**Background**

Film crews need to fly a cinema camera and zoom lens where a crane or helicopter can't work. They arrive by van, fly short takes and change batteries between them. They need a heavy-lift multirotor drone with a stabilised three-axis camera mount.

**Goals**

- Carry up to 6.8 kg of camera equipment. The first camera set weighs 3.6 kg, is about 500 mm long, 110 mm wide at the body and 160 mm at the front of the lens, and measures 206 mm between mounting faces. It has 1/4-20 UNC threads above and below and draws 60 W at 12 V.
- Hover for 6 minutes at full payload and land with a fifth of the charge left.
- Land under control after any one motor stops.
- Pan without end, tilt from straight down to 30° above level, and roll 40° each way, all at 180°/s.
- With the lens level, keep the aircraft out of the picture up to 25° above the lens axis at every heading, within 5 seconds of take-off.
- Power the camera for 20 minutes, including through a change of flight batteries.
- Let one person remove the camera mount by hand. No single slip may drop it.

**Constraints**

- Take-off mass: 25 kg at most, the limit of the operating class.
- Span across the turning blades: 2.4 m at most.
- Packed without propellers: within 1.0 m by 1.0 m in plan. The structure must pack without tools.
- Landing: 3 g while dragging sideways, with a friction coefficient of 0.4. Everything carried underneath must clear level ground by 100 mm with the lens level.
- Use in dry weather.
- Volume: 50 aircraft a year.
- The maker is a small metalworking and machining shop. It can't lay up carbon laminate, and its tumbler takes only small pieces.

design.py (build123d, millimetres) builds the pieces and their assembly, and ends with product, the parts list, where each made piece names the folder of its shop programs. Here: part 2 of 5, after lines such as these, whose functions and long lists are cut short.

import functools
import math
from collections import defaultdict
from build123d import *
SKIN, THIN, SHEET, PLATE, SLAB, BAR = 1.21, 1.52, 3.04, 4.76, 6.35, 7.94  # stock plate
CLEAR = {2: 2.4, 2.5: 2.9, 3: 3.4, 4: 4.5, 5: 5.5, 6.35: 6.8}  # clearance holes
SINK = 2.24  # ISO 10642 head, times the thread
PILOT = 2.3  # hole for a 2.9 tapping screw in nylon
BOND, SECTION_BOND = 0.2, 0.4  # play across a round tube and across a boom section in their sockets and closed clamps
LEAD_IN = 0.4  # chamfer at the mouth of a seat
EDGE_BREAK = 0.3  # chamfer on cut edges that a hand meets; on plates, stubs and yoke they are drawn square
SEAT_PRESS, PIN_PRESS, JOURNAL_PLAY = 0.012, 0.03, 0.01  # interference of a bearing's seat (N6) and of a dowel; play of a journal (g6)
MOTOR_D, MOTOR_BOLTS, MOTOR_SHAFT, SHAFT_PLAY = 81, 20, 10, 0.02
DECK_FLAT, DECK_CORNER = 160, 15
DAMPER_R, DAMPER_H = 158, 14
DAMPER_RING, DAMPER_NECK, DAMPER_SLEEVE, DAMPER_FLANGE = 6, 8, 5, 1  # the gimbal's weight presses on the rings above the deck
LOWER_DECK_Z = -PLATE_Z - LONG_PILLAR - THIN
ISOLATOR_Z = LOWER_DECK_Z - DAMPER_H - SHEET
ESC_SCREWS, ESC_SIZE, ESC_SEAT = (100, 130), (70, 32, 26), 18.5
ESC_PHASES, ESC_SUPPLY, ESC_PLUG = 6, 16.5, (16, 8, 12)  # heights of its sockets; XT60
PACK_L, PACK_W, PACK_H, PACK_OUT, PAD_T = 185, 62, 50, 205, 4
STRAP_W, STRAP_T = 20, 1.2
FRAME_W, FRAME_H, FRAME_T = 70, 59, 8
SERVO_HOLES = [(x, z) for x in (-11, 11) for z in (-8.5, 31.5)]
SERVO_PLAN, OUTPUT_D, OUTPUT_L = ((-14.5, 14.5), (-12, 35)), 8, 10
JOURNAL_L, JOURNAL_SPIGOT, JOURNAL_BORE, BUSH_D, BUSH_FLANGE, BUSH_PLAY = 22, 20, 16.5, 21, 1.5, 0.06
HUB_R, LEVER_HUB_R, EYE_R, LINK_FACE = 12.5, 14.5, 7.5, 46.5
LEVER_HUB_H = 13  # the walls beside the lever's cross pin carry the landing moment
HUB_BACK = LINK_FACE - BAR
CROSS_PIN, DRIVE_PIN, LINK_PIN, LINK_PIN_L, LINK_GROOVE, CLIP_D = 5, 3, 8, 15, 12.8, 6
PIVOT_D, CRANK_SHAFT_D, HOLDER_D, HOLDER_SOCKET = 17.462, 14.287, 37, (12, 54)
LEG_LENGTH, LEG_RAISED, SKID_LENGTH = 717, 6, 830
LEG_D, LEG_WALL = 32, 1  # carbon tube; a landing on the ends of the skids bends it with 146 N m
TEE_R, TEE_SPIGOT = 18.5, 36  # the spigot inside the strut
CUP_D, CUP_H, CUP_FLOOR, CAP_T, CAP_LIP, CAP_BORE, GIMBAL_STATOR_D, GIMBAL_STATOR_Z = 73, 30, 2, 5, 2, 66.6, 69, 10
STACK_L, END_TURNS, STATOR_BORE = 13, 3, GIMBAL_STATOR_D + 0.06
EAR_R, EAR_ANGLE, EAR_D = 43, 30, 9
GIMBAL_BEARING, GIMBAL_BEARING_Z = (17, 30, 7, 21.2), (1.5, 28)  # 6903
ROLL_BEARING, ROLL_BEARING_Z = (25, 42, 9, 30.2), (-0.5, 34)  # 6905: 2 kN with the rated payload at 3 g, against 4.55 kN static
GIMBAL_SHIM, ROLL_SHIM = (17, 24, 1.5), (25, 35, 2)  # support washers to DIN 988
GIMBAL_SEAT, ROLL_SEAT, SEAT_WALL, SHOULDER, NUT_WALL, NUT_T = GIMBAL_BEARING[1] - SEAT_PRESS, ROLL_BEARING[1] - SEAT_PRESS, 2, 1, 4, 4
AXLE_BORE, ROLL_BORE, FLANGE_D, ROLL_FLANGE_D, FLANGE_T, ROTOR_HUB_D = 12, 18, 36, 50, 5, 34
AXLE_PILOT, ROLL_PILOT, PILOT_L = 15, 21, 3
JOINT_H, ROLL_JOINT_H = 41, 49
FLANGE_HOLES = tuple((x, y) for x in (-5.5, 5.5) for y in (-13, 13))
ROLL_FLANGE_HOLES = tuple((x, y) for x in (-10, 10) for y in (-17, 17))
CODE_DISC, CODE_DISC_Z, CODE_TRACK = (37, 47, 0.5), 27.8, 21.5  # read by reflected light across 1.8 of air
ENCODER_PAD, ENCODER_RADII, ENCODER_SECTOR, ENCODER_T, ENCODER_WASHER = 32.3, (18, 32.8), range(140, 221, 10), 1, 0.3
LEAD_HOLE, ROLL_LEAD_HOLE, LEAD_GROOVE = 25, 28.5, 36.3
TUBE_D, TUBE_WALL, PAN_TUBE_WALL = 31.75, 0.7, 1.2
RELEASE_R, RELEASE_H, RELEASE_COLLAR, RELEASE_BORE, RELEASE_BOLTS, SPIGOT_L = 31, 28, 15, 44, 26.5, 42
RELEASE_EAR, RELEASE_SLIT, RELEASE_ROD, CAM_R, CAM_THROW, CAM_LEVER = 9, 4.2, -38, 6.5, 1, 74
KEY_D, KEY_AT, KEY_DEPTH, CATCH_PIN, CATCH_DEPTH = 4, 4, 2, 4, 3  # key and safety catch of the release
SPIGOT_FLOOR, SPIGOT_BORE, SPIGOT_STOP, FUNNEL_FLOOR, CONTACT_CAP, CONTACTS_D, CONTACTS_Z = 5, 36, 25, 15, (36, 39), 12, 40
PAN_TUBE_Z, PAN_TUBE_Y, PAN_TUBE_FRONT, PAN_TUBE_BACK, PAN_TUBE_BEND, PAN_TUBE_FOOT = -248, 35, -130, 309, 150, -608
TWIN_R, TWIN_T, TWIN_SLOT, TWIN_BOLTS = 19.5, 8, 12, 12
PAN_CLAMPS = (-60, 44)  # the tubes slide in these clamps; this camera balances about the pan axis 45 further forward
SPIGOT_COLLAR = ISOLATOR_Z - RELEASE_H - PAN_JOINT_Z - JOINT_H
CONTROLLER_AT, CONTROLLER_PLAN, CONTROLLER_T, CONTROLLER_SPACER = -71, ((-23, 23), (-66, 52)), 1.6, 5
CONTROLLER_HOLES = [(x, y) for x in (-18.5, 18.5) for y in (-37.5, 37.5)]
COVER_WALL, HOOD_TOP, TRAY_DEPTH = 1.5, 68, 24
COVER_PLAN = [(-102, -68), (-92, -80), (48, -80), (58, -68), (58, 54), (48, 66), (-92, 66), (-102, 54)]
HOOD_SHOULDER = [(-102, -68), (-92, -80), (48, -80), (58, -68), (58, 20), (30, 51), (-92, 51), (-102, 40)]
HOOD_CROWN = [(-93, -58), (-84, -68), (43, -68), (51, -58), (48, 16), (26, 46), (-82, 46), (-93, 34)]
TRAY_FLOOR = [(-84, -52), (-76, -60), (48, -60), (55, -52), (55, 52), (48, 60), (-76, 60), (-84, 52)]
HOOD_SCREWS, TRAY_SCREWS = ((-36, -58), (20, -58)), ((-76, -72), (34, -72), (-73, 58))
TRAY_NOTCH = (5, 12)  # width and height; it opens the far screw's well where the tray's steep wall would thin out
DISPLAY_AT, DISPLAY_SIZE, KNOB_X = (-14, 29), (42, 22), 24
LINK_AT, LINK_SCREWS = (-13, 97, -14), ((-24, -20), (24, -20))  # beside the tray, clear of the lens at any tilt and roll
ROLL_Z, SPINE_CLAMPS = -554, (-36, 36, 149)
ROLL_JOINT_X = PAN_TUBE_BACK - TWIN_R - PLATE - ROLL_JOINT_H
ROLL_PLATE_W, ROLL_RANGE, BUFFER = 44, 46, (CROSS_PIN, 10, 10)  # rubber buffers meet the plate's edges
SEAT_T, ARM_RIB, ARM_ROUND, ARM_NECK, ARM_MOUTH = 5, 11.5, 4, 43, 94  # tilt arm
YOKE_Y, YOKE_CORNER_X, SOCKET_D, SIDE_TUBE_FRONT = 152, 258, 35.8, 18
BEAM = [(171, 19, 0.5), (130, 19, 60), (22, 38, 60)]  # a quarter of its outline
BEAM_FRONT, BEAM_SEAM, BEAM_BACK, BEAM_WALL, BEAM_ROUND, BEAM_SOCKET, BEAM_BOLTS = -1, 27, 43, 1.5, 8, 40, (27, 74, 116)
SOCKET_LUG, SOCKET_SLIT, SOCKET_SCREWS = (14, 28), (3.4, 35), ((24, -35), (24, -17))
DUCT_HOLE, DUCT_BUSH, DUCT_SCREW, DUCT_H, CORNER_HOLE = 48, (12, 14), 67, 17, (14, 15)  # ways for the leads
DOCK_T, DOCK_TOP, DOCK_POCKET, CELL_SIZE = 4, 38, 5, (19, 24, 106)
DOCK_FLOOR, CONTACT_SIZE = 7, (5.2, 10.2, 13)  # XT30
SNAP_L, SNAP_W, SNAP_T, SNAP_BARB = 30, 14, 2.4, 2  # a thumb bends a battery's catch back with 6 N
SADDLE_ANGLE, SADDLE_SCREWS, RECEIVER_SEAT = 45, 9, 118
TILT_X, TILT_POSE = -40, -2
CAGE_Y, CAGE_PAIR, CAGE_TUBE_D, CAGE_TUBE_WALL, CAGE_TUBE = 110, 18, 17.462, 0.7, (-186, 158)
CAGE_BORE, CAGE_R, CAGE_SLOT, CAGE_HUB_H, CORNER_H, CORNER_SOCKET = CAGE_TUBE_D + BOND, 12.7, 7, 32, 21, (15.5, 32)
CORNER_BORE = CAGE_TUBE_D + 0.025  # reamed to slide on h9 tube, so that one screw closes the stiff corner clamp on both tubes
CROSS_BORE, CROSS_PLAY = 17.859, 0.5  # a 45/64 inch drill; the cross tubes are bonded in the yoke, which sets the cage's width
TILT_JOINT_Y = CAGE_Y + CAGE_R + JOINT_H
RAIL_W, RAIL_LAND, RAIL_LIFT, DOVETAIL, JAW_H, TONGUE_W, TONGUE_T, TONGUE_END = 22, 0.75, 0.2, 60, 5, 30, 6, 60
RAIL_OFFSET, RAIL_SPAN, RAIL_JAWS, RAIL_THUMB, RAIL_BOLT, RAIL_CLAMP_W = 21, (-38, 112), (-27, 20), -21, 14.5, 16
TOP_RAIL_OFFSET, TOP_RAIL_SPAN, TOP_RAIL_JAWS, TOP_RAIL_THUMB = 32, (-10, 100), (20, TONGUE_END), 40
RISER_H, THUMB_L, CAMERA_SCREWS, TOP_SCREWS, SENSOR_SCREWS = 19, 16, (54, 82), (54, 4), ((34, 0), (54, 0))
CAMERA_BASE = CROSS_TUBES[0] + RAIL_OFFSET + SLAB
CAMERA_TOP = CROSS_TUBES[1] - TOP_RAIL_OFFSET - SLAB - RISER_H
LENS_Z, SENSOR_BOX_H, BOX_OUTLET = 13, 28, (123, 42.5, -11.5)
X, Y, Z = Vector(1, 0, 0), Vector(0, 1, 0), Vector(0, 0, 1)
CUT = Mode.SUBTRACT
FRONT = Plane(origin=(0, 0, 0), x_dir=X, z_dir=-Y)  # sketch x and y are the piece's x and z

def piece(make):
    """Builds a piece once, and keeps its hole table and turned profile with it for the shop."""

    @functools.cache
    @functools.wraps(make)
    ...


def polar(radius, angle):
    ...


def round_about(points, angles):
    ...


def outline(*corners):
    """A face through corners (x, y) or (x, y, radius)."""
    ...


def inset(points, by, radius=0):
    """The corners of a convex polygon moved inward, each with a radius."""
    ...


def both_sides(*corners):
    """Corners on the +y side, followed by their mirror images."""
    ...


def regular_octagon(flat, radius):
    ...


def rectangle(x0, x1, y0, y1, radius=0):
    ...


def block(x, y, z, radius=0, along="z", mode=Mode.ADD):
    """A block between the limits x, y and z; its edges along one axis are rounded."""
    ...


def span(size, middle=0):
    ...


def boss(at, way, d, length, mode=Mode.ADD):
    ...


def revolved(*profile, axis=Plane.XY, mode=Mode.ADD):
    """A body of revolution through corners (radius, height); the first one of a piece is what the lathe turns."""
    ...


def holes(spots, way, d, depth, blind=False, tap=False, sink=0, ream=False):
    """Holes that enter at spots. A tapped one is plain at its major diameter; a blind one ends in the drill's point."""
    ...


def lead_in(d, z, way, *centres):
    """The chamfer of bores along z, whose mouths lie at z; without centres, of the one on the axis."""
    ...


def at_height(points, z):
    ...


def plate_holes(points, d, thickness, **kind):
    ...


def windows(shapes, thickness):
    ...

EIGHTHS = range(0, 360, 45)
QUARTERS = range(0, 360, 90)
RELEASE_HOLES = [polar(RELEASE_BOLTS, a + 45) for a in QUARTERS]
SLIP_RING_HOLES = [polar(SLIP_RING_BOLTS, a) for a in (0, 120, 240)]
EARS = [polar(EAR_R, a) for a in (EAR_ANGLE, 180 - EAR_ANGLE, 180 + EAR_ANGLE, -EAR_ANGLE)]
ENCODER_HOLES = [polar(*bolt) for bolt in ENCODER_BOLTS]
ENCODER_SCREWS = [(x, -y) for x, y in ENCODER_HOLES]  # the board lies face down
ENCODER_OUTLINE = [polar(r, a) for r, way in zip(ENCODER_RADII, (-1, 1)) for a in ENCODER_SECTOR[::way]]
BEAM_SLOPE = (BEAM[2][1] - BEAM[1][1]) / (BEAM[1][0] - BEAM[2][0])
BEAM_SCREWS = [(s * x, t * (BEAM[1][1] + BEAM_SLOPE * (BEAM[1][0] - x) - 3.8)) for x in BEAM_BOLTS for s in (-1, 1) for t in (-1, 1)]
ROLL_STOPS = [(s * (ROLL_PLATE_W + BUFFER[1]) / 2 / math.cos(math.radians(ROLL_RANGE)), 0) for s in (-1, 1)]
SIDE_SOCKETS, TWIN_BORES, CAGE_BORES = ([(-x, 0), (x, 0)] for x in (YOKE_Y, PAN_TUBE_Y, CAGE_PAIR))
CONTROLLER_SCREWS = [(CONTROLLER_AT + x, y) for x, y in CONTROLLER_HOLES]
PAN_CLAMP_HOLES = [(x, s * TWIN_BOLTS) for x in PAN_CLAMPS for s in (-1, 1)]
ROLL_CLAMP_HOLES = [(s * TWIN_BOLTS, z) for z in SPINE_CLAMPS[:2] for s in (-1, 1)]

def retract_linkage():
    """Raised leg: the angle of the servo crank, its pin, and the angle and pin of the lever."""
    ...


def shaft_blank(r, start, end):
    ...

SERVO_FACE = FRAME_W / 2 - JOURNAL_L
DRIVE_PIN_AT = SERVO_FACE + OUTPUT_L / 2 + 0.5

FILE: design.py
@piece
def make_crank_shaft():
    """z counts from the middle of the retract. The servo's output floats in the bore, so it gives torque and bears no side load."""
    r, start = CRANK_SHAFT_D / 2, SERVO_FACE + 0.5
    with BuildPart() as shaft:
        shaft_blank(r, start, LINK_FACE - 0.2)
        holes([(0, 0, start)], Z, OUTPUT_D + 0.3, OUTPUT_L, blind=True)
        holes([(0, r, DRIVE_PIN_AT)], -Y, DRIVE_PIN - 0.02, 2 * r, ream=True)
        holes([(0, r, LINK_FACE - BAR / 2)], -Y, CROSS_PIN - PIN_PRESS, 2 * r, ream=True)
    return shaft.part


@piece
def make_crank_bearing():
    """Lies between cheek and servo, and leads the link's force from the crank shaft into the cheek."""
    with BuildPart() as bearing:
        block(*SERVO_PLAN, (-JOURNAL_L, 0), 3)
        boss((0, 0, 0), Z, JOURNAL_SPIGOT - 0.1, SHEET)
        extrude(outline(*round_about(both_sides((10.5, 12.5, 5), (26, 12.5, 5), (33, 5.5, 5)), [90])), -JOURNAL_L, mode=CUT)
        holes([(0, 0, SHEET)], -Z, JOURNAL_BORE, JOURNAL_L + SHEET, ream=True)
        holes(at_height(SERVO_HOLES, 0), -Z, CLEAR[2.5], JOURNAL_L)
    return bearing.part


@piece
def make_crank_bush():
    bore, seat = (CRANK_SHAFT_D + BUSH_PLAY) / 2, (JOURNAL_BORE + PIN_PRESS) / 2
    with BuildPart() as bush:
        revolved((bore, 0.5 - JOURNAL_L), (seat - LEAD_IN, 0.5 - JOURNAL_L), (seat, 1.5 - JOURNAL_L), (seat, SHEET), (bore, SHEET))
    return bush.part


@piece
def make_pivot_shaft():
    """z points to the lever; x lies along the leg."""
    r, across = PIVOT_D / 2, Vector(*polar(1, retract_linkage()[2] - LEG_RAISED + 90))
    with BuildPart() as shaft:
        shaft_blank(r, -FRAME_W / 2 - SHEET - 1, HUB_BACK + LEVER_HUB_H + 1)
        holes([(0, r, 0)], -Y, CROSS_PIN - PIN_PRESS, 2 * r, ream=True)
        holes([across * r + Z * (HUB_BACK + LEVER_HUB_H / 2)], -across, CROSS_PIN - PIN_PRESS, 2 * r, ream=True)
    return shaft.part


@piece
def make_pivot_bush():
    """Its flange lies inside the cheek."""
    bore, seat = (PIVOT_D + BUSH_PLAY) / 2, (BUSH_D + PIN_PRESS) / 2
    with BuildPart() as bush:
        revolved((bore, -BUSH_FLANGE), (12, -BUSH_FLANGE), (12, 0), (seat, 0), (seat, SHEET - LEAD_IN), (seat - LEAD_IN, SHEET),
                 (bore, SHEET))
    return bush.part


def make_pivot_spacer():
    return make_ring(PIVOT_D + 0.2, BUSH_D, (FRAME_W - HOLDER_D) / 2 - BUSH_FLANGE - 0.2)


@piece
def make_leg_holder():
    """z lies along the strut, x along the pivot."""
    r, bore, (floor, mouth) = HOLDER_D / 2, (LEG_D + BOND) / 2, HOLDER_SOCKET
    with BuildPart() as holder:
        revolved((0, -r), (r, -r, r - 2), (r, mouth - 1), (r - 1, mouth), (bore + 0.4, mouth), (bore, mouth - 0.4),
                 (bore, floor), (0, floor))
        holes([(r, 0, 0)], -X, PIVOT_D + 0.025, HOLDER_D, ream=True)
        for side in (-1, 1):
            holes([(0, side * r, 0)], -side * Y, CROSS_PIN + 0.01, r, ream=True)
    return holder.part


@piece
def make_tube(d, wall, length):
    with BuildPart() as tube:
        with BuildSketch():
            Circle(d / 2)
            Circle(d / 2 - wall, mode=CUT)
        extrude(amount=length)
    return tube.part


STRUT_LENGTH = LEG_LENGTH - HOLDER_SOCKET[0] - TEE_R


def make_strut():
    return make_tube(LEG_D, LEG_WALL, STRUT_LENGTH)


def make_skid():
    return make_tube(LEG_D, LEG_WALL, SKID_LENGTH)


@piece
def make_skid_tee():
    """The skid runs along z and is bonded in the ring; the strut comes from -x and is bonded on the hollow spigot."""
    spigot, end = LEG_D - 2 * LEG_WALL - BOND, TEE_R + TEE_SPIGOT
    with BuildPart() as tee:
        extrude(outline(*both_sides((-TEE_R, LEG_D / 2), (-2, TEE_R, TEE_R), (TEE_R, TEE_R, TEE_R))), LEG_D / 2, both=True)
        revolved((12.5, TEE_R), (spigot / 2, TEE_R), (spigot / 2, end - LEAD_IN), (spigot / 2 - LEAD_IN, end), (12.5, end),
                 axis=Plane((0, 0, 0), z_dir=-X))
        boss((0, 0, -LEG_D / 2), Z, LEG_D + BOND, LEG_D, CUT)
        lead_in(LEG_D + BOND, LEG_D / 2, -Z)
    return tee.part


# ---------------------------------------------------------------- gimbal joint
def eared(d, ear=EAR_D):
    """A disc with the four bolt ears of a gimbal joint."""
    with BuildSketch() as shape:
        Circle(d / 2)
        with Locations(*(Rot(0, 0, math.degrees(math.atan2(y, x))) * Pos(EAR_R - 5, 0) for x, y in EARS)):
            SlotCenterToCenter(10, ear)
        fillet([v for v in shape.vertices() if abs(math.hypot(v.X, v.Y) - d / 2) < 1e-4 and abs(v.Y) > 1], 5 if d < 75 else 1.5)
    return shape.sketch


def bearing_seat(bearing, z, mouth):
    """The seat of a bearing that stands at z and is pressed in from the face at mouth, against a shoulder."""
    way, d = Z if mouth <= z else -Z, bearing[1] - SEAT_PRESS
    depth = abs(z + bearing[2] / 2 - mouth) + bearing[2] / 2
    boss((0, 0, mouth), way, d, depth, CUT)
    boss((0, 0, mouth), way, bearing[1] - 3, depth + 2, CUT)
    lead_in(d, mouth, way)


def motor_pocket(bearing, z, floor, rim):
    """Room for the stator round the boss of the rear bearing."""
    boss((0, 0, GIMBAL_STATOR_Z), Z, STATOR_BORE, rim, CUT)
    boss((0, 0, floor), Z, GIMBAL_STATOR_D - 2, rim, CUT)
    boss((0, 0, floor), Z, bearing[1] + 2 * SEAT_WALL, z + bearing[2] + SHOULDER - floor)
    lead_in(STATOR_BORE, rim, -Z)


def encoder_pocket(bearing, seam, floor):
    """The lip that centres a cap, and inside it the pad for the encoder board."""
    inner, outer = bearing[1] / 2 + SEAT_WALL, CAP_BORE / 2
    boss((0, 0, seam), -Z, GIMBAL_STATOR_D, CAP_LIP)
    boss((0, 0, ENCODER_PAD), -Z, CAP_BORE, ENCODER_PAD, CUT)
    with BuildSketch(Plane.XY.offset(ENCODER_PAD), mode=Mode.PRIVATE) as relief:
        SlotArc(Edge.make_circle((inner + outer) / 2, start_angle=-122, end_angle=152), outer - inner - 0.2)
    extrude(relief.sketch, floor - ENCODER_PAD, dir=Z, mode=CUT)


def lead_groove(low, high):
    """The encoder's lead and plug pass the stator here."""
    extrude(Rot(0, 0, EAR_ANGLE) * Pos(0, 0, low) * rectangle(26, LEAD_GROOVE + 3.3, -3.3, 3.3, 3.25), high - low, dir=Z, mode=CUT)


@piece
def make_joint_cup():
    with BuildPart() as cup:
        extrude(eared(CUP_D), CUP_H)
        motor_pocket(GIMBAL_BEARING, GIMBAL_BEARING_Z[0], CUP_FLOOR, CUP_H)
        bearing_seat(GIMBAL_BEARING, GIMBAL_BEARING_Z[0], 0)
        lead_groove(5, CUP_H)
        plate_holes(EARS, CLEAR[3], CUP_H)
        plate_holes([(LEAD_HOLE, 0)], 9, CUP_FLOOR)
    return cup.part


@piece
def make_joint_cap():
    top, shoulder = CUP_H + CAP_T, GIMBAL_BEARING_Z[1] - SHOULDER
    with BuildPart() as cap:
        extrude(Pos(0, 0, CUP_H) * eared(CUP_D), CAP_T)
        encoder_pocket(GIMBAL_BEARING, CUP_H, top - 1.8)
        boss((0, 0, shoulder), Z, GIMBAL_BEARING[1] + 2 * SEAT_WALL, top - shoulder)
        bearing_seat(GIMBAL_BEARING, GIMBAL_BEARING_Z[1], top)
        lead_groove(CUP_H - CAP_LIP, ENCODER_PAD)
        holes(at_height(EARS, CUP_H), Z, 3, CAP_T, tap=True)
        holes(at_height(ENCODER_SCREWS, ENCODER_PAD), Z, 2, top - ENCODER_PAD, tap=True)
    return cap.part


@piece
def make_axle(bearing, rear, shim, face, flange, pilot, bore, screws, screw):
    """The fine thread on its end takes the lock nut, and runs on under the washer."""
    r, end, under = (bearing[0] - JOURNAL_PLAY) / 2, rear - shim[2] - NUT_T, face - FLANGE_T
    nose, tip = pilot / 2 - 0.02, face + PILOT_L
    with BuildPart() as axle:
        revolved((bore / 2, end), (r - 0.7, end), (r, end + 0.7), (r, under - 1), (r + 1.5, under - 1), (r + 1.5, under),
                 (flange / 2, under), (flange / 2, face - 0.3), (flange / 2 - 0.3, face), (nose, face), (nose, tip - LEAD_IN),
                 (nose - LEAD_IN, tip), (bore / 2, tip))
        holes(at_height(screws, face), -Z, screw, FLANGE_T, tap=True)
    return axle.part


def make_joint_axle():
    return make_axle(GIMBAL_BEARING, GIMBAL_BEARING_Z[0], GIMBAL_SHIM, JOINT_H, FLANGE_D, AXLE_PILOT, AXLE_BORE, FLANGE_HOLES, 3)


def make_roll_axle():
    return make_axle(ROLL_BEARING, ROLL_BEARING_Z[0], ROLL_SHIM, ROLL_JOINT_H, ROLL_FLANGE_D, ROLL_PILOT, ROLL_BORE, ROLL_FLANGE_HOLES, 4)


def hub_outside(bore):
    """The seats of a motor's rotor and of the code disc."""
    r, low, flange, disc = ROTOR_HUB_D / 2, GIMBAL_STATOR_Z, GIMBAL_STATOR_Z + STACK_L, CODE_DISC[0] / 2 - 0.02
    return [(bore, low), (r - LEAD_IN, low), (r, low + LEAD_IN), (r, flange), (r + 3.5, flange), (r + 3.5, CODE_DISC_Z),
            (disc, CODE_DISC_Z), (disc, CODE_DISC_Z + CODE_DISC[2])]


@piece
def make_rotor_hub():
    bore, top, face = GIMBAL_BEARING[0] / 2 + 0.02, CODE_DISC_Z + CODE_DISC[2], GIMBAL_BEARING_Z[1] - GIMBAL_SHIM[2]
    with BuildPart() as hub:
        revolved(*hub_outside(bore), (17.5, top), (17.5, face), (bore + LEAD_IN, face), (bore, face - LEAD_IN))
        holes([(*polar(13, a), face) for a in EIGHTHS], -Z, 5.5, face - GIMBAL_STATOR_Z)
    return hub.part


@piece
def make_roll_hub():
    bore, top, face = ROLL_BEARING[0] / 2 + 0.02, CODE_DISC_Z + CODE_DISC[2], ROLL_BEARING_Z[1]
    with BuildPart() as hub:
        revolved(*hub_outside(bore), (14.5, top), (14.5, face), (bore + LEAD_IN, face), (bore, face - LEAD_IN))
    return hub.part


@piece
def make_gimbal_stator():
    r, low, high = GIMBAL_STATOR_D / 2, -END_TURNS, STACK_L + END_TURNS
    with BuildPart() as stator:
        revolved((22.4, 0), (24, 0), (24, low), (31.5, low), (31.5, 0), (r, 0), (r, STACK_L), (31.5, STACK_L), (31.5, high), (24, high),
                 (24, STACK_L), (22.4, STACK_L))
        with BuildSketch(Plane.XY.offset(low)):
            with PolarLocations(26.5, 18):
                Rectangle(11, 1.5)
        extrude(amount=high - low, mode=CUT)
    return stator.part


@piece
def make_ring(bore, d, height):
    with BuildPart() as ring:
        revolved((bore / 2, 0), (d / 2, 0), (d / 2, height), (bore / 2, height))
    return ring.part


@piece
def make_lock_nut(thread=GIMBAL_BEARING[0]):
    """Fine thread, with two holes for a pin spanner."""
    r = thread / 2 + NUT_WALL
    with BuildPart() as nut:
        revolved((0, -NUT_T), (r - 0.3, -NUT_T), (r, 0.3 - NUT_T), (r, -0.3), (r - 0.3, 0), (0, 0))
        holes([(0, 0, 0)], -Z, thread, NUT_T, tap=True)
        holes([(s * (r - 2), 0, -NUT_T) for s in (-1, 1)], Z, 2, 2.5, blind=True)
    return nut.part


def make_roll_nut():
    return make_lock_nut(ROLL_BEARING[0])


@piece
def make_encoder_board():
    with BuildPart() as board:
        extrude(outline(*ENCODER_OUTLINE), ENCODER_T)
        plate_holes(ENCODER_HOLES, 2.2, ENCODER_T)
    return board.part


# ---------------------------------------------------------------- quick release and pan stage
COLLAR_BOLTS, SOCKET_BOLTS = ([h for h in RELEASE_HOLES if h[0] * side > 0] for side in (1, -1))


@piece
def make_release_socket():
    bore, height = RELEASE_BORE / 2 + 0.05, RELEASE_H - RELEASE_COLLAR
    with BuildPart() as socket:
        revolved((bore, 0), (36, 0), (36, -3), (RELEASE_R, -height), (bore + 1, -height), (bore, 1 - height))
        holes(at_height(SOCKET_BOLTS, 0), -Z, 4, height, tap=True)
        holes(at_height(COLLAR_BOLTS, 0), -Z, CLEAR[4], height)
        # holes for lightness
        holes([(*polar(RELEASE_BOLTS + 0.5, a + s * 22), 0) for a in QUARTERS for s in (-1, 0, 1)], -Z, 7.5, height - 4, blind=True)
    return socket.part


@piece
def make_release_collar():
    """Bolted under the socket on the side away from its slit, which the cam lever draws shut."""
    corners, middle, wall = regular_octagon(RELEASE_R, 2), RELEASE_COLLAR / 2, RELEASE_R - RELEASE_BORE / 2
    with BuildPart() as collar:
        with BuildSketch():
            add(outline(*both_sides(*corners[:3], corners[3][:2], (-RELEASE_R, RELEASE_EAR, 2), (RELEASE_ROD - 6, RELEASE_EAR, 1))))
            Circle(RELEASE_BORE / 2, mode=CUT)
            add(rectangle(RELEASE_ROD - 7, 0, *span(RELEASE_SLIT)), mode=CUT)
        extrude(amount=RELEASE_COLLAR)
        lead_in(RELEASE_BORE, 0, Z)
        plate_holes(COLLAR_BOLTS, 4, RELEASE_COLLAR, tap=True)
        holes([(RELEASE_ROD, -RELEASE_EAR, middle)], Y, CLEAR[5], 2 * RELEASE_EAR)
        holes([(0, RELEASE_R, middle)], -Y, 8, wall + 0.4, tap=True)
        holes([(RELEASE_R, 0, KEY_AT)], -X, KEY_D - PIN_PRESS, wall + 0.1, ream=True)
    return collar.part


@piece
def make_release_spigot():
    """It enters only when its funnel takes the key; its cone pushes the catch back, which then drops into the hole."""
    r, bore, top, way = RELEASE_BORE / 2 - 0.03, SPIGOT_BORE / 2, SPIGOT_L, KEY_D / 2 + 0.1
    with BuildPart() as spigot:
        revolved((AXLE_PILOT / 2, 0), (r, 0), (r, SPIGOT_COLLAR - 3), (SPIGOT_STOP, SPIGOT_COLLAR - 3), (SPIGOT_STOP, SPIGOT_COLLAR),
                 (r, SPIGOT_COLLAR), (r, top - 6), (r - CATCH_DEPTH - 0.2, top), (bore, top), (bore, CONTACT_CAP[0]),
                 (bore - 0.8, CONTACT_CAP[0]), (bore - 0.8, SPIGOT_FLOOR), (AXLE_PILOT / 2, SPIGOT_FLOOR))
        block((r - KEY_DEPTH - 0.5, r), span(2 * way), (SPIGOT_COLLAR + 1, top), way - 0.05, "x", CUT)
        extrude(Plane.YZ.offset(FUNNEL_FLOOR) * outline((-11, top), (0, top - 13, way), (11, top)), r, dir=X, mode=CUT)
        holes(at_height(FLANGE_HOLES, 0), Z, CLEAR[3], SPIGOT_FLOOR)
        holes([(0, r, SPIGOT_COLLAR + RELEASE_COLLAR / 2)], -Y, CATCH_PIN + 0.5, r - bore + 1)
    return spigot.part


@piece
def make_contact_cap():
    """Lies on a shoulder in the spigot; a key reaches the spigot's screws through it."""
    thickness = CONTACT_CAP[1] - CONTACT_CAP[0]
    with BuildPart() as cap:
        boss((0, 0, 0), Z, SPIGOT_BORE - BOND, thickness)
        plate_holes([(0, 0)], CONTACTS_D + BOND, thickness)
        plate_holes(FLANGE_HOLES, 4, thickness)
    return cap.part


@piece
def make_pan_plate():
    with BuildPart() as plate:
        extrude(outline((-95, -44, 4), (-50, -44, 5), (-42, -63, 4), (26, -63, 4), (34, -40, 5), (51, -18, 4), (51, 18, 4), (28, 44, 6),
                        (-95, 44, 4)), PLATE)
        windows([[(-90, -30, 4), (-68, -30, 4), (-68, 30, 4), (-90, 30, 4)], [(-52, -26, 4), (-22, -26, 4), (-22, 26, 4), (-52, 26, 4)],
                 [(-11, 20.5, 4), (11, 20.5, 4), (11, 37, 4), (-11, 37, 4)], [(-11, -56, 4), (11, -56, 4), (11, -22, 4), (-11, -22, 4)]],
                PLATE)
        plate_holes([(0, 0)], GIMBAL_BEARING[0] + 2 * NUT_WALL + 1.5, PLATE)
        plate_holes(round_about(EARS, [90]) + list(HOOD_SCREWS), CLEAR[3], PLATE)
        plate_holes(PAN_CLAMP_HOLES, CLEAR[4], PLATE)
        plate_holes(CONTROLLER_SCREWS + SLIP_RING_HOLES, 3, PLATE, tap=True)
    return plate.part


def dumbbell(spacing, radius, bore, slot):
    """A clamp round two tubes; the slot between them lets its bars be drawn together."""
    with BuildSketch() as shape:
        SlotCenterToCenter(2 * spacing, 2 * radius)
        with Locations((-spacing, 0), (spacing, 0)):
            Circle(bore / 2, mode=CUT)
        Rectangle(2 * spacing, slot, mode=CUT)
    return shape.sketch


@piece
def make_twin_clamp():
    bar = TWIN_R - TWIN_SLOT / 2
    with BuildPart() as clamp:
        extrude(dumbbell(PAN_TUBE_Y, TWIN_R, TUBE_D + BOND, TWIN_SLOT), TWIN_T / 2, both=True)
        for up in (-1, 1):
            lead_in(TUBE_D + BOND, up * TWIN_T / 2, -up * Z, *TWIN_BORES)
        holes([(x, TWIN_R, 0) for x in (-TWIN_BOLTS, 0, TWIN_BOLTS)], -Y, 4, bar, tap=True)
        holes([(x, -TWIN_R, 0) for x in (-TWIN_BOLTS, TWIN_BOLTS)], Y, 4, bar, tap=True)
        holes([(0, -TWIN_R, 0)], Y, CLEAR[4], bar)
    return clamp.part


def pan_tube_line():
    return [(PAN_TUBE_FRONT, 0), (PAN_TUBE_BACK, 0), (PAN_TUBE_BACK, PAN_TUBE_FOOT - PAN_TUBE_Z)]


@piece
def make_pan_tube():
    with BuildPart() as tube:
        with BuildLine(FRONT) as path:
            FilletPolyline(*pan_tube_line(), radius=PAN_TUBE_BEND)
        with BuildSketch(Plane.YZ.offset(PAN_TUBE_FRONT)):
            Circle(TUBE_D / 2)
            Circle(TUBE_D / 2 - PAN_TUBE_WALL, mode=CUT)
        sweep(path=path.line)
    return tube.part


def cover_body(levels, wall=0):
    return Solid.make_loft([(Pos(0, 0, z) * outline(*inset(plan, wall, 7 - wall))).outer_wire() for z, plan in levels], ruled=True)


def tube_notches():
    for side in (-1, 1):
        boss((PAN_TUBE_FRONT, side * PAN_TUBE_Y, 0), X, TUBE_D + 0.8, 200, CUT)
    block((50, 62), span(32), span(10), 3, "x", CUT)  # way out for the leads to batteries, roll and tilt
    boss((-50, 60, 0), Y, 6, 8, CUT)  # and for the video link's


@piece
def make_pan_hood():
    levels = [(0, COVER_PLAN), (26, COVER_PLAN), (46, HOOD_SHOULDER), (HOOD_TOP, HOOD_CROWN)]
    side, seat, (dx, dz), (dw, dh) = COVER_PLAN[1][1], TWIN_R + PLATE, DISPLAY_AT, DISPLAY_SIZE
    with BuildPart() as hood:
        add(cover_body(levels))
        add(cover_body([(-1, COVER_PLAN), *levels[1:3], (HOOD_TOP - COVER_WALL, HOOD_CROWN)], COVER_WALL + 0.2), mode=CUT)
        for x, y in HOOD_SCREWS:
            boss((x, y, seat), Z, 8, HOOD_TOP - 1 - seat)
        for x, y in TRAY_SCREWS:
            block(span(8, x), sorted((y - math.copysign(4, y), side + 1 if y < 0 else COVER_PLAN[5][1] - 1)), (0, 13))
        block(span(dw + 5, dx), (side - 0.8, side + 4), span(dh + 5, dz), 2, "y")
        revolved((8.5, -1), (10.5, -1), (10.5, 0.8), (8.5, 0.8), axis=Plane((KNOB_X, side, dz), z_dir=-Y))
        block(span(dw + 0.4, dx), (side - 1, side + 2), span(dh + 0.4, dz), mode=CUT)
        block(span(14, dx), (side, side + 4), span(6, dz), mode=CUT)
        boss((KNOB_X, side, dz), Y, 8.3, 3, CUT)
        boss((0, 0, HOOD_TOP), -Z, RELEASE_BORE + 3, 3, CUT)
        tube_notches()
        holes(at_height(HOOD_SCREWS, seat), Z, PILOT, 10, blind=True)
        holes(at_height(TRAY_SCREWS, 0), Z, PILOT, 10, blind=True)
    return hood.part


@piece
def make_pan_tray():
    outside = cover_body([(-TRAY_DEPTH, TRAY_FLOOR), (0, COVER_PLAN)])
    with BuildPart() as tray:
        add(outside)
        x, y, z = LINK_AT
        block(span(66, x), (58, y - 12), (z, z + 2.5), 4)
        for rib in (-31, 0, 31):
            extrude(Plane.YZ.offset(x + rib) * outline((62, z + 1), (y - 16, z + 1), (y - 16, z + 2.5), (64, -1)), 1, both=True)
        add(cover_body([(COVER_WALL - TRAY_DEPTH, TRAY_FLOOR), (0, COVER_PLAN)], COVER_WALL + 0.6), mode=CUT)
        for x, y in TRAY_SCREWS:
            add(outside & Solid.make_cylinder(5, TRAY_DEPTH + 2, Plane((x, y, -TRAY_DEPTH - 1))))
            boss((x, y, -4), -Z, 6.6, TRAY_DEPTH, CUT)
        x, y = TRAY_SCREWS[-1]
        block(span(TRAY_NOTCH[0], x), (y, COVER_PLAN[5][1]), (-TRAY_DEPTH, TRAY_NOTCH[1] - TRAY_DEPTH), mode=CUT)
        tube_notches()
        holes(at_height(TRAY_SCREWS, -4), Z, CLEAR[3], 4)
        holes([Vector(LINK_AT) + spot for spot in LINK_SCREWS], Z, CLEAR[3], 2.5)
        holes([(x, 0, -TRAY_DEPTH) for x in PAN_CLAMPS], Z, 9, COVER_WALL)  # a key frees the pan tubes here, for balance
    return tray.part


@piece
def make_controller_board():
    with BuildPart() as board:
        block(*CONTROLLER_PLAN, (0, CONTROLLER_T))
        plate_holes(CONTROLLER_HOLES, 3.2, CONTROLLER_T)
    return board.part

@piece
def make_saddle(outer):
    """Sits in the bend of the pan tubes; the origin is the centre of the bend, z points to the tubes."""
    middle, w = PAN_TUBE_BEND, PAN_TUBE_Y + 20
    z0, z1 = (middle + 1, middle + 20) if outer else (RECEIVER_SEAT, middle - 1)
    with BuildPart() as saddle:
        far, near = (z1, z0) if outer else (z0, z1)
        extrude(Plane.YZ * outline((-w, near), (w, near), (w, far, 14 * outer), (-w, far, 14 * outer)), 6, both=True)
        for side in (-1, 1):
            add(Solid.make_torus(middle, TUBE_D / 2 + 0.02, Plane((0, side * PAN_TUBE_Y, 0), x_dir=X, z_dir=Y)), mode=CUT)
        spots = [(0, s * SADDLE_SCREWS, z1) for s in (-1, 1)]
        if outer:
            for y in (-38, -24, 24, 38):  # lugs for cable ties
                block(span(10), span(4, y), (z1 - 2, z1 + 6), 1.5, "y")
                block(span(5), span(4, y), (z1 + 1, z1 + 3.5), mode=CUT)
            holes(spots, -Z, CLEAR[3], z1 - z0)
        else:
            block(span(50), (-50, -6), (RECEIVER_SEAT, RECEIVER_SEAT + 3), 5)
            block(span(14), span(70), (RECEIVER_SEAT + 3, RECEIVER_SEAT + 12), 3, "x", CUT)
            holes(spots, -Z, PILOT, 13, blind=True)
    return saddle.part


def make_inner_saddle():
    return make_saddle(False)


def make_outer_saddle():
    return make_saddle(True)


# ---------------------------------------------------------------- roll stage
@piece
def make_roll_plate():
    with BuildPart() as plate:
        block(span(ROLL_PLATE_W), span(86), (0, PLATE), 6)
        plate_holes([(0, 0)], ROLL_PILOT, PLATE, ream=True)
        plate_holes([*ROLL_FLANGE_HOLES, *ROLL_CLAMP_HOLES], CLEAR[4], PLATE)
    return plate.part


DOCK_W, DOCK_D = 2 * CELL_SIZE[1] + 5.5, DOCK_T + CELL_SIZE[0] + 0.4 + SNAP_T
CELL_TOP = DOCK_TOP - DOCK_POCKET + CELL_SIZE[2]
CELLS = [(DOCK_T + CELL_SIZE[0] / 2 + 0.2, side * (CELL_SIZE[1] / 2 + 0.7)) for side in (-1, 1)]
CONTACT_Z = DOCK_TOP - DOCK_POCKET - DOCK_FLOOR


def dock_corners():
    extrude([outline((DOCK_D - 3, s * DOCK_W / 2), (DOCK_D, s * DOCK_W / 2), (DOCK_D, s * (DOCK_W / 2 - 3))) for s in (-1, 1)],
            2 * CELL_TOP, dir=Z, both=True, mode=CUT)


def make_spine_sleeve():
    return make_tube(TUBE_D + 3.4, 1.55, SPINE_CLAMPS[1] - SPINE_CLAMPS[0] - TWIN_T)


@piece
def make_battery_dock():
    """The origin is on the roll axis, at the back of the spine clamps. Each battery drops in from above, past a catch of its own."""
    (low, _, high), wall, barb = SPINE_CLAMPS, DOCK_D - SNAP_T, CELL_TOP + 0.2
    with BuildPart() as dock:
        block((0, DOCK_T), span(DOCK_W), (-52, high + 10))
        extrude(FRONT * outline((0, -52), (DOCK_D, -52, 8), (DOCK_D, DOCK_TOP), (0, DOCK_TOP)), DOCK_W / 2, both=True)
        block((0, DOCK_D), span(DOCK_W), (CELL_TOP - SNAP_L - 8, CELL_TOP))
        block((-6, DOCK_T), span(10), (high + 4.5, high + 14), 2)
        dock_corners()
        block((-1, DOCK_D - 2), span(DOCK_W - 6), (low + 9, CONTACT_Z), 3, "x", CUT)
        block((DOCK_D - 0.6, DOCK_D), span(DOCK_W - 16), (low + 14, DOCK_TOP - 14), 4, "x", CUT)
        block((-1, DOCK_T), span(DOCK_W - 16), (DOCK_TOP + 6, CELL_TOP - SNAP_L - 10), 5, "x", CUT)
        for x, y in CELLS:
            block(span(CONTACT_SIZE[0] + 0.2, x), span(CONTACT_SIZE[1] + 0.2, y), (CONTACT_Z, DOCK_TOP), mode=CUT)
            block(span(CELL_SIZE[0] + 0.4, x), span(CELL_SIZE[1] + 0.4, y), (DOCK_TOP - DOCK_POCKET, CELL_TOP), 3, mode=CUT)
            block((wall, DOCK_D), span(SNAP_W + 2, y), (CELL_TOP - SNAP_L, CELL_TOP), mode=CUT)
            extrude(FRONT.offset(-y) * outline((wall, CELL_TOP - SNAP_L), (DOCK_D, CELL_TOP - SNAP_L), (DOCK_D, barb + 4),
                                               (DOCK_D + 3.5, barb + 10), (DOCK_D + 1.5, barb + 11), (wall - SNAP_BARB, barb + 1),
                                               (wall - SNAP_BARB, barb), (wall, barb)), SNAP_W / 2, both=True)
        for side in (-1, 1):
            boss((DOCK_T, side * TWIN_BOLTS, low), X, 9, DOCK_D, CUT)
        for z in SPINE_CLAMPS:
            boss((0, 0, z), X, 8.6, 2.8, CUT)
        holes([(DOCK_T, s * TWIN_BOLTS, low) for s in (-1, 1)], -X, CLEAR[4], DOCK_T)
        holes([(DOCK_T, s * TWIN_BOLTS, high) for s in (-1, 1)], -X, CLEAR[4], DOCK_T, sink=4 * SINK)
        holes([(-2, 0, high + 14)], -Z, 2.4, 7, blind=True)  # holds the tip of the receiver's aerial
    return dock.part


def beam_outline(corner=BEAM[0][2]):
    quarter = [(*BEAM[0][:2], corner), *BEAM[1:]]
    return outline(*both_sides(*quarter, *((-x, *rest) for x, *rest in reversed(quarter))))


def sharp_corners(sketch):
    def kinked(vertex):
        a, b = (e.tangent_at(Vector(vertex)) for e in sketch.edges() if vertex in e.vertices())
        return a.cross(b).length > 0.01

    return [v for v in sketch.vertices() if kinked(v)]


def beam_pockets(wall, low, high, stops=(), ledge=0):
    """Both hollow arms of the beam or its lid, round the motor's ring and the bosses of screws and stop pins."""
    (end, narrow, _), (knee, _, radius), start = BEAM[0], BEAM[1], BEAM_BOLTS[0] + 4 + ledge
    side = both_sides((end - BEAM_WALL - ledge, narrow - wall), (knee, narrow - wall, radius),
                      (start, narrow - wall + BEAM_SLOPE * (knee - start)))
    with BuildSketch(mode=Mode.PRIVATE) as pockets:
        add([outline(*round_about(side, [a])) for a in (0, 180)])
        for spots, r in (([(0, 0)], CUP_D / 2), (BEAM_SCREWS, 3.4), (stops, CROSS_PIN)):
            for spot in spots:
                with Locations(spot):
                    Circle(r + ledge, mode=CUT)
        fillet(sharp_corners(pockets), 4.9)
    extrude(Pos(0, 0, low) * pockets.sketch, high - low, dir=Z, mode=CUT)


@piece
def make_yoke_beam():
    """z runs aft along the roll axis. The side tubes slide and turn in slit sockets, which are clamped with the cage in place."""
    floor, mouth, (lug, top) = BEAM_FRONT + BEAM_WALL, BEAM_FRONT - BEAM_SOCKET, SOCKET_LUG
    with BuildSketch() as socket:
        Circle(SOCKET_D / 2)
        add(outline((-lug / 2, 0), (lug / 2, 0), (lug / 2, top, 1), (-lug / 2, top, 1)))
        fillet(sharp_corners(socket), 5.7)
    with BuildPart() as beam:
        extrude(Pos(0, 0, BEAM_FRONT) * beam_outline(), BEAM_SEAM - BEAM_FRONT)
        beam_pockets(BEAM_WALL, floor, BEAM_SEAM)
        motor_pocket(ROLL_BEARING, ROLL_BEARING_Z[0], floor, BEAM_SEAM)
        bearing_seat(ROLL_BEARING, ROLL_BEARING_Z[0], BEAM_FRONT)
        for side in (-1, 1):
            x = side * YOKE_Y
            extrude(Pos(x, 0, mouth) * socket.sketch, BEAM_SOCKET)
            boss((x, 0, mouth), Z, TUBE_D + BOND, BEAM_SOCKET, CUT)
            boss((x, 0, BEAM_FRONT), Z, TUBE_D - 4, BEAM_WALL, CUT)
            block(span(SOCKET_SLIT[0], x), (0, top), (mouth - 2, mouth + SOCKET_SLIT[1]), SOCKET_SLIT[0] / 2 - 0.05, "y", CUT)
            boss((side * DUCT_SCREW, 0, floor), Z, 8, 4)
            holes([(x - lug / 2, y, z) for y, z in SOCKET_SCREWS], X, CLEAR[3], (lug - SOCKET_SLIT[0]) / 2)
            holes([(x + SOCKET_SLIT[0] / 2, y, z) for y, z in SOCKET_SCREWS], X, 3, (lug - SOCKET_SLIT[0]) / 2, tap=True)
            holes([(side * BEAM[0][0], 0, CORNER_HOLE[1])], -side * X, CORNER_HOLE[0], BEAM_WALL)
        lead_in(TUBE_D + BOND, mouth, Z, *SIDE_SOCKETS)
        holes(at_height(BEAM_SCREWS, BEAM_SEAM), -Z, CLEAR[3], BEAM_SEAM - BEAM_FRONT)
        holes([(s * DUCT_SCREW, 0, BEAM_FRONT) for s in (-1, 1)], Z, 3, BEAM_WALL + 4, tap=True)
        holes([(s * DUCT_HOLE, 0, BEAM_FRONT) for s in (-1, 1)], Z, DUCT_BUSH[1], BEAM_WALL)
        holes([(ROLL_LEAD_HOLE, 0, BEAM_FRONT)], Z, 8, BEAM_WALL)
    return beam.part


@piece
def make_yoke_lid():
    with BuildPart() as lid:
        extrude(Pos(0, 0, BEAM_SEAM) * beam_outline(corner=0), BEAM_BACK - BEAM_SEAM)
        fillet([e for e in lid.edges().group_by(Axis.Z)[-1] if abs(e.center().Y) > 1], BEAM_ROUND)
        extrude((beam_outline(corner=0) - beam_outline()).faces(), BEAM_BACK, dir=Z, mode=CUT)
        for wall, left, ledge in ((BEAM_WALL, 6, 0), (3, 3.4, 0.3), (6, BEAM_WALL, 0.6)):  # steps that follow the rounded edges
            beam_pockets(wall, BEAM_SEAM, BEAM_BACK - left, ROLL_STOPS, ledge)
        encoder_pocket(ROLL_BEARING, BEAM_SEAM, BEAM_BACK - 2.4)
        bearing_seat(ROLL_BEARING, ROLL_BEARING_Z[1], BEAM_BACK)
        lead_groove(BEAM_SEAM - CAP_LIP, ENCODER_PAD)
        holes(at_height(BEAM_SCREWS, BEAM_SEAM), Z, 3, 8.5, blind=True, tap=True)
        holes(at_height(ENCODER_SCREWS, ENCODER_PAD), Z, 2, 4, blind=True, tap=True)
        holes(at_height(ROLL_STOPS, BEAM_BACK), -Z, CROSS_PIN - PIN_PRESS, BEAM_BACK - BEAM_SEAM, ream=True)
    return lid.part


@piece
def make_duct_cover():
    """Over the leads that leave the roll axle and enter the beam."""
    plan = both_sides((DUCT_HOLE + 12, 11), (18, 21), (-18, 21), (-DUCT_HOLE - 12, 11))
    with BuildPart() as cover:
        extrude(outline(*inset(plan, 0, 7)), -DUCT_H)
        fillet(cover.edges().group_by(Axis.Z)[0], 1.5)
        block(span(2 * DUCT_SCREW + 10), span(10), (-2.5, 0), 4)
        extrude(outline(*inset(plan, 1.2, 5.8)), 1.2 - DUCT_H, mode=CUT)
        holes([(s * DUCT_SCREW, 0, 0) for s in (-1, 1)], -Z, CLEAR[3], 2.5)
    return cover.part


@piece
def make_corner_cap():
    """Plugs the hole through which the leads are guided into a side tube; x points aft."""
    with BuildPart() as cap:
        revolved((0, 0), (18, 0), (18, 1), (16.5, 2.4), (14.5, 2.4), (14.5, 1.4), (13.5, 1.4), (13.5, 2.4), (0, 2.4))
        boss((ROLL_JOINT_X + CORNER_HOLE[1] - YOKE_CORNER_X, 0, 0), -Z, CORNER_HOLE[0] - BOND, 3)
    return cap.part


def make_side_tube():
    return make_tube(TUBE_D, TUBE_WALL, math.floor(ROLL_JOINT_X + BEAM_FRONT - SIDE_TUBE_FRONT))


def arm_rib():
    return outline(*both_sides((SIDE_TUBE_FRONT - TILT_X, 15, 8), (-39, 15, 12)))


@piece
def make_tilt_arm():
    """Covers the back of a tilt joint and holds the side tube, which runs along x. The leads lie in its hollow rib."""
    tube_z, floor, r = TILT_JOINT_Y - YOKE_Y, SIDE_TUBE_FRONT - TILT_X, SOCKET_D / 2 + 0.5
    with BuildPart() as arm:
        with BuildSketch() as disc:
            Circle(MOTOR_D / 2)
            with Locations(*EARS):
                Circle(EAR_D / 2)
            add(rectangle(0, floor, -r, r))
            fillet([v for v in sharp_corners(disc) if v.X < ARM_NECK], 2.5)
        extrude(amount=-SEAT_T)
        extrude(arm_rib(), -ARM_RIB)
        fillet(arm.edges().group_by(Axis.Z)[0], ARM_ROUND)
        extrude(Plane.YZ.offset(ARM_NECK) * outline((-r, 0), (r, 0), (r, tube_z + r, r), (-r, tube_z + r, r)), floor - ARM_NECK, dir=X)
        boss((floor, 0, tube_z), X, SOCKET_D, ARM_MOUTH - floor)
        seat = (TUBE_D + BOND) / 2
        revolved((0, ARM_NECK - 1), (15, ARM_NECK - 1), (15, floor), (seat, floor), (seat, ARM_MOUTH - LEAD_IN),
                 (seat + LEAD_IN, ARM_MOUTH), (0, ARM_MOUTH), axis=Plane((0, 0, tube_z), z_dir=X), mode=CUT)
        boss((0, 0, 0), -Z, GIMBAL_STATOR_D, SEAT_T - 1.5, CUT)
        boss((0, 0, 0), -Z, GIMBAL_BEARING[0] + 2 * NUT_WALL + 1.5, NUT_T + 1, CUT)
        block((-34, ARM_NECK), span(22), (1.5 - ARM_RIB, 0), 8, mode=CUT)
        holes(at_height(EARS, -SEAT_T), Z, CLEAR[3], SEAT_T)
    return arm.part


# ---------------------------------------------------------------- camera cage
@piece
def make_cage_tube():
    r, length = CAGE_TUBE_D / 2, CAGE_TUBE[1] - CAGE_TUBE[0]
    with BuildPart() as tube:
        revolved((r - CAGE_TUBE_WALL, 0), (r - EDGE_BREAK, 0), (r, EDGE_BREAK), (r, length - EDGE_BREAK), (r - EDGE_BREAK, length),
                 (r - CAGE_TUBE_WALL, length))
    return tube.part


def make_cross_tube():
    return make_tube(CAGE_TUBE_D, CAGE_TUBE_WALL, 2 * (CAGE_Y - CORNER_SOCKET[0] - CROSS_PLAY))


@piece
def make_cage_hub():
    with BuildPart() as hub:
        extrude(dumbbell(CAGE_PAIR, CAGE_R, CAGE_BORE, CAGE_SLOT), CAGE_HUB_H / 2, both=True)
        for up in (-1, 1):
            lead_in(CAGE_BORE, up * CAGE_HUB_H / 2, -up * Z, *CAGE_BORES)
        holes([(x, CAGE_R, z) for x, z in FLANGE_HOLES], -Y, CLEAR[3], 2 * CAGE_R)
        holes([(0, CAGE_R, 0)], -Y, AXLE_PILOT, 2 * CAGE_R, ream=True)
    return hub.part


@piece
def make_corner_clamp():
    """The socket for the cross tube points to +y."""
    (floor, mouth), bar = CORNER_SOCKET, CAGE_R - CAGE_SLOT / 2
    with BuildPart() as clamp:
        with BuildSketch():
            add(outline((-46, -3, 2), (-31, -3, 3.5), (-25, -CAGE_R, 9), (CAGE_PAIR + CAGE_R, -CAGE_R, CAGE_R), (CAGE_PAIR + CAGE_R, 12, 6),
                        (CAGE_PAIR + 10.5, 16, 6), (CAGE_PAIR + 10.5, mouth, 2), (CAGE_PAIR - 10.5, mouth, 2),
                        (CAGE_PAIR - 10.5, CAGE_R, 3.5), (-25, CAGE_R, 9), (-31, 3, 3.5), (-46, 3, 2)))
            Rectangle(2 * CAGE_PAIR, CAGE_SLOT, mode=CUT)
        extrude(amount=CORNER_H / 2, both=True)
        holes(at_height(CAGE_BORES, CORNER_H / 2), -Z, CORNER_BORE, CORNER_H, ream=True)
        for up in (-1, 1):
            lead_in(CORNER_BORE, up * CORNER_H / 2, -up * Z, *CAGE_BORES)
        holes([(CAGE_PAIR, mouth, 0)], -Y, CROSS_BORE, mouth - floor, blind=True)
        holes([(-39, -3, 0)], Y, 9, 6)
        holes([(-1, -CAGE_R, 0)], Y, CLEAR[4], bar)
        holes([(-1, CAGE_R, 0)], -Y, 4, bar, tap=True)
    return clamp.part


def rail_flank(height):
    """Half the width of the dovetail, at a height above the rail's wide face."""
    return RAIL_W / 2 - (height - RAIL_LAND) / math.tan(math.radians(DOVETAIL))


@piece
def make_rail_clamp(offset=RAIL_OFFSET, jaws=RAIL_JAWS, thumb=RAIL_THUMB, box_screws=SENSOR_SCREWS):
    """The cross tube runs along z; the rail lies on the +y side, where a thumb screw lifts it into the dovetail."""
    seat, front = offset - RAIL_LIFT, min(jaws[0], -CAGE_R)
    under = seat - TONGUE_T
    nose = [(-CAGE_R - 5, under), (-CAGE_R, under, 5)] if front < -CAGE_R else [(-CAGE_R, under)]
    with BuildPart() as clamp:
        with BuildSketch():
            add(outline((-CAGE_R, -CAGE_R, CAGE_R), (20, -CAGE_R, 1.5), (20, under, 5), (25, under), *nose))
            Circle(CAGE_BORE / 2, mode=CUT)
            add(rectangle(0, 21, *span(CAGE_SLOT)), mode=CUT)
        extrude(amount=RAIL_CLAMP_W / 2, both=True)
        block((front, TONGUE_END), (under, seat), span(TONGUE_W))
        block(jaws, (seat, offset + JAW_H), span(TONGUE_W))
        groove = both_sides(*((offset + h, rail_flank(h)) for h in (-RAIL_LIFT, JAW_H)))
        extrude(Plane.YZ * outline(*groove), TONGUE_END, both=True, mode=CUT)
        for up in (-1, 1):
            lead_in(CAGE_BORE, up * RAIL_CLAMP_W / 2, -up * Z)
        holes([(RAIL_BOLT, -CAGE_R, 0)], Y, CLEAR[4], CAGE_R - CAGE_SLOT / 2)
        holes([(RAIL_BOLT, CAGE_SLOT / 2, 0)], Y, 4, 10, blind=True, tap=True)
        holes([(thumb, seat, 0)], -Y, 4, TONGUE_T, tap=True)
        if box_screws:
            holes([(x, seat, z) for x, z in box_screws], -Y, 3, TONGUE_T, tap=True)
    return clamp.part


def make_top_rail_clamp():
    return make_rail_clamp(TOP_RAIL_OFFSET, TOP_RAIL_JAWS, TOP_RAIL_THUMB, ())


@piece
def make_rail(ends, screws):
    """It stays on the camera, held by countersunk 1/4-20 UNC screws."""
    side = [(RAIL_W / 2, 0), (RAIL_W / 2, RAIL_LAND), (rail_flank(SLAB), SLAB)]
    with BuildPart() as rail:
        extrude(Plane.YZ.offset(ends[0]) * outline(*side, *((-y, z) for y, z in reversed(side))), ends[1] - ends[0], dir=X)
        holes([(x, 0, 0) for x in screws], Z, CLEAR[6.35], SLAB, sink=6.35 * SINK)
    return rail.part


def make_camera_rail():
    return make_rail(RAIL_SPAN, CAMERA_SCREWS)


def make_top_rail():
    return make_rail(TOP_RAIL_SPAN, TOP_SCREWS)


@piece
def make_top_riser():
    with BuildPart() as riser:
        add(Solid.make_loft([(Pos(0, 0, z) * rectangle(-18, x, -w, w, 3)).outer_wire()
                             for z, x, w in ((0, 22, 18), (12, 22, 18), (RISER_H, 12, 13))], ruled=True))
        plate_holes([(0, 0)], CLEAR[6.35], RISER_H)
    return riser.part


@piece
def make_sensor_box():
    """Hangs on the tongue of the lower rail clamp; the origin is over the cross tube, on the rail's underside."""
    tongue, (x, y, z) = -RAIL_LIFT - TONGUE_T, BOX_OUTLET
    with BuildPart() as box:
        extrude(FRONT * outline((27, -1), (136, -1), (136, -22), (112, -22), (108, -SENSOR_BOX_H, 3), (33, -SENSOR_BOX_H, 3), (27, -20)),
                y + COVER_WALL, both=True)
        extrude(FRONT * outline((29, -3), (134, -3), (134, -20), (110, -20), (106, 2 - SENSOR_BOX_H), (34, 2 - SENSOR_BOX_H), (29, -19)),
                y, both=True, mode=CUT)
        block((27, TONGUE_END + 2), span(TONGUE_W + 4), (tongue - 4.5, -1))
        block((27, TONGUE_END + 0.3), span(TONGUE_W + 0.4), (tongue, 0), mode=CUT)
        block((TONGUE_END + 6, 106), span(80), (-3, 0), 3, mode=CUT)
        for side in (-1, 1):
            block((44, 100), span(0.8, side * (y + COVER_WALL)), (-22, -6), 3, "y", CUT)
            boss((133, side * 28, z), X, 9, 4, CUT)
            boss((x, side * (y - 1), z), side * Y, DUCT_BUSH[1], 4, CUT)
        holes(at_height(SENSOR_SCREWS, -SENSOR_BOX_H), Z, 6.6, 10)
        holes(at_height(SENSOR_SCREWS, tongue), -Z, CLEAR[3], 4.5)
    return box.part


# ---------------------------------------------------------------- bought units
@piece
def make_camera():
    """In the cage's frame; 1/4-20 UNC threads below and above."""
    with BuildPart() as camera:
        extrude(FRONT * outline((52, -74, 3), (200, -74, 3), (200, CAMERA_TOP, 3), (52, CAMERA_TOP, 3)), 49, both=True)
        extrude(FRONT * outline((199, -74), (212, -74, 3), (212, 18), (228, 24, 3), (228, 64, 5), (214, CAMERA_TOP, 4), (199, CAMERA_TOP)),
                46, both=True)
        block((58, 166), span(104), (-116, -77), 4, "y")
        block((56, 160), span(76), (CAMERA_BASE, -70), 4)
        boss((53, 0, LENS_Z), -X, 92, 17)
        for side in (-1, 1):
            block((64, 176), span(3, side * 49), (46, 64), 4, "y", CUT)
            block((58, 196), span(2, side * 49), (30, 31.5), mode=CUT)
            block((62, 122), span(3, side * 52), (-106, -86), 4, "y", CUT)
            boss((211, side * 45, 52), side * Y, 22, 2.5)
            for x, y, z in [(x, 47.5, 55) for x in (72, 80, 88, 96, 144, 152, 160, 168)] + [(x, 50.5, -96) for x in (80, 88, 96, 104)]:
                extrude(FRONT.offset(-side * y) * outline((x - 5, z - 6), (x - 1, z - 6), (x + 5, z + 6), (x + 1, z + 6)), 1.5, both=True,
                        mode=CUT)
        block((56, 146), (-54, -48), (-68, 22), 5, "y")
        holes([(x, -54, z) for x in (64, 138) for z in (-60, 14)], Y, 7, 1.5)
        with BuildSketch(Plane.YZ.offset(164)):
            with Locations((0, -96)), GridLocations(26, 4.8, 3, 6):
                Rectangle(23, 2.6)
        extrude(amount=3, mode=CUT)
        for y in (-22, 0, 22):
            block((226, 229), span(14, y), (36, 56), 2, "x", CUT)
        holes([(CAGE_PAIR + x, 0, CAMERA_BASE) for x in CAMERA_SCREWS], Z, 6.35, 8, blind=True, tap=True)
        holes([(CAGE_PAIR + CAMERA_SCREWS[0], 0, CAMERA_TOP)], -Z, 6.35, 8, blind=True, tap=True)
    return camera.part


@piece
def make_lens():
    """Cine zoom with a clamp-on filter ring; z points forward from the mount."""
    with BuildPart() as lens:
        revolved((0, 0), (40, 0), (40, 14), (47, 16), (47, 44), (50, 46), (50, 84), (53, 86), (53, 150), (55.5, 152), (55.5, 196),
                 (60, 197), (60, 203), (57, 204), (57, 216), (59, 217), (59, 240), (57.5, 241), (57.5, 246), (61, 248), (61, 262),
                 (70, 274), (78, 276), (80, 279), (80, 296), (78, 299), (70, 299), (66, 284), (0, 284))
        block(span(16), (76, 86), (278, 292), 2)
        boss((0, 82, 285), X, 8, 22)
        for r, z, length in ((55.5, 160, 14), (59, 221, 15)):  # grips of the zoom and focus rings
            with BuildSketch(Plane.XY.offset(z)):
                with PolarLocations(r, 24):
                    Rectangle(2.4, 4)
            extrude(amount=length, mode=CUT)
    return lens.part


@piece
def make_media_drive():
    with BuildPart() as drive:
        block((148, 178), (-56, -49), (-48, -10), 4, "y")
    return drive.part


@piece
def make_flight_pack():
    with BuildPart() as pack:
        block(span(PACK_W), span(PACK_L), (0, PACK_H), 4, "y")
        for side in (-1, 1):
            block(span(PACK_W - 14), span(4, side * PACK_L / 2), (7, PACK_H - 7), 9, "y", CUT)
    return pack.part


@piece
def make_pack_strap():
    top = THIN + PAD_T + PACK_H
    with BuildPart() as strap:
        with BuildSketch(FRONT):
            for grow, mode in ((STRAP_T, Mode.ADD), (0, CUT)):
                w = PACK_W / 2 + grow
                add(outline((-w, -grow, grow), (w, -grow, grow), (w, top + grow, 4 + grow), (-w, top + grow, 4 + grow)), mode=mode)
        extrude(amount=STRAP_W / 2, both=True)
    return strap.part


@piece
def make_power_plug():
    with BuildPart() as plug:
        extrude(outline((-11, -5.5, 1), (7, -5.5), (11, -2), (11, 2), (7, 5.5), (-11, 5.5, 1)), 26, both=True)
        for z in (-16, 0, 16):
            for side in (-1, 1):
                block((-8, 5), span(1.2, side * 5.5), span(1.5, z), mode=CUT)
    return plug.part


@piece
def make_case(length, width, height, radius=2):
    with BuildPart() as case:
        block(span(length), span(width), (0, height), radius)
        chamfer(case.edges().group_by(Axis.Z)[-1], min(height / 5, radius / 2))
    return case.part


@piece
def make_speed_controller():
    length, width, height = ESC_SIZE
    with BuildPart() as esc:
        block(span(length), span(width), (0, height), 2)
        for y in (-10, -5, 0, 5, 10):
            block(span(length), span(2.5, y), (height - 5, height), mode=CUT)
        for side in (-1, 1):
            boss((length / 2, side * 6.5, height - 11), X, 12, 11)
        block(span(6, -length / 2), span(ESC_PLUG[0]), span(ESC_PLUG[1], ESC_SUPPLY), 1, "x", CUT)
        spots = [(s * (ESC_SCREWS[1] - ESC_SCREWS[0]) / 2, 0) for s in (-1, 1)]
        holes(at_height(spots, height), -Z, 7.5, height - ESC_SEAT)
        plate_holes(spots, CLEAR[3], ESC_SEAT)
    return esc.part


@piece
def make_damper():
    """The lower half of a fail-safe mount; its neck lines the hole in the deck."""
    bore, neck = DAMPER_SLEEVE / 2, DAMPER_NECK / 2
    with BuildPart() as damper:
        revolved((bore, 0), (7, 0), (7, 2), (5.5, DAMPER_H / 2, 12), (7, DAMPER_H - 2), (7, DAMPER_H), (neck, DAMPER_H),
                 (neck, DAMPER_H + THIN), (bore, DAMPER_H + THIN))
    return damper.part


DAMPER_TOP = DAMPER_H + THIN + DAMPER_RING + DAMPER_FLANGE


@piece
def make_damper_sleeve():
    """Its flange is wider than the hole in the deck, so the gimbal stays on without the rubber."""
    r, under = DAMPER_SLEEVE / 2, DAMPER_TOP - DAMPER_FLANGE
    with BuildPart() as sleeve:
        revolved((1.6, 0), (r, 0), (r, under), (7, under), (7, DAMPER_TOP), (1.6, DAMPER_TOP))
    return sleeve.part


@piece
def make_deck_strap():
    """Tied on the rim of the lower deck, it loops under the isolator plate as a second hold; its end hangs down."""
    inner, top = 141.8, LOWER_DECK_Z + THIN
    with BuildPart() as strap:
        block((inner - STRAP_T, DECK_FLAT + STRAP_T), span(12), (ISOLATOR_Z - STRAP_T, top + STRAP_T), STRAP_T, "y")
        block((inner, DECK_FLAT), span(12), (ISOLATOR_Z, top), mode=CUT)
        extrude(FRONT * outline((DECK_FLAT, ISOLATOR_Z), (DECK_FLAT + 8, ISOLATOR_Z - 18), (DECK_FLAT + 8 + STRAP_T, ISOLATOR_Z - 18),
                                (DECK_FLAT + STRAP_T, ISOLATOR_Z)), 6, both=True)
    return strap.part
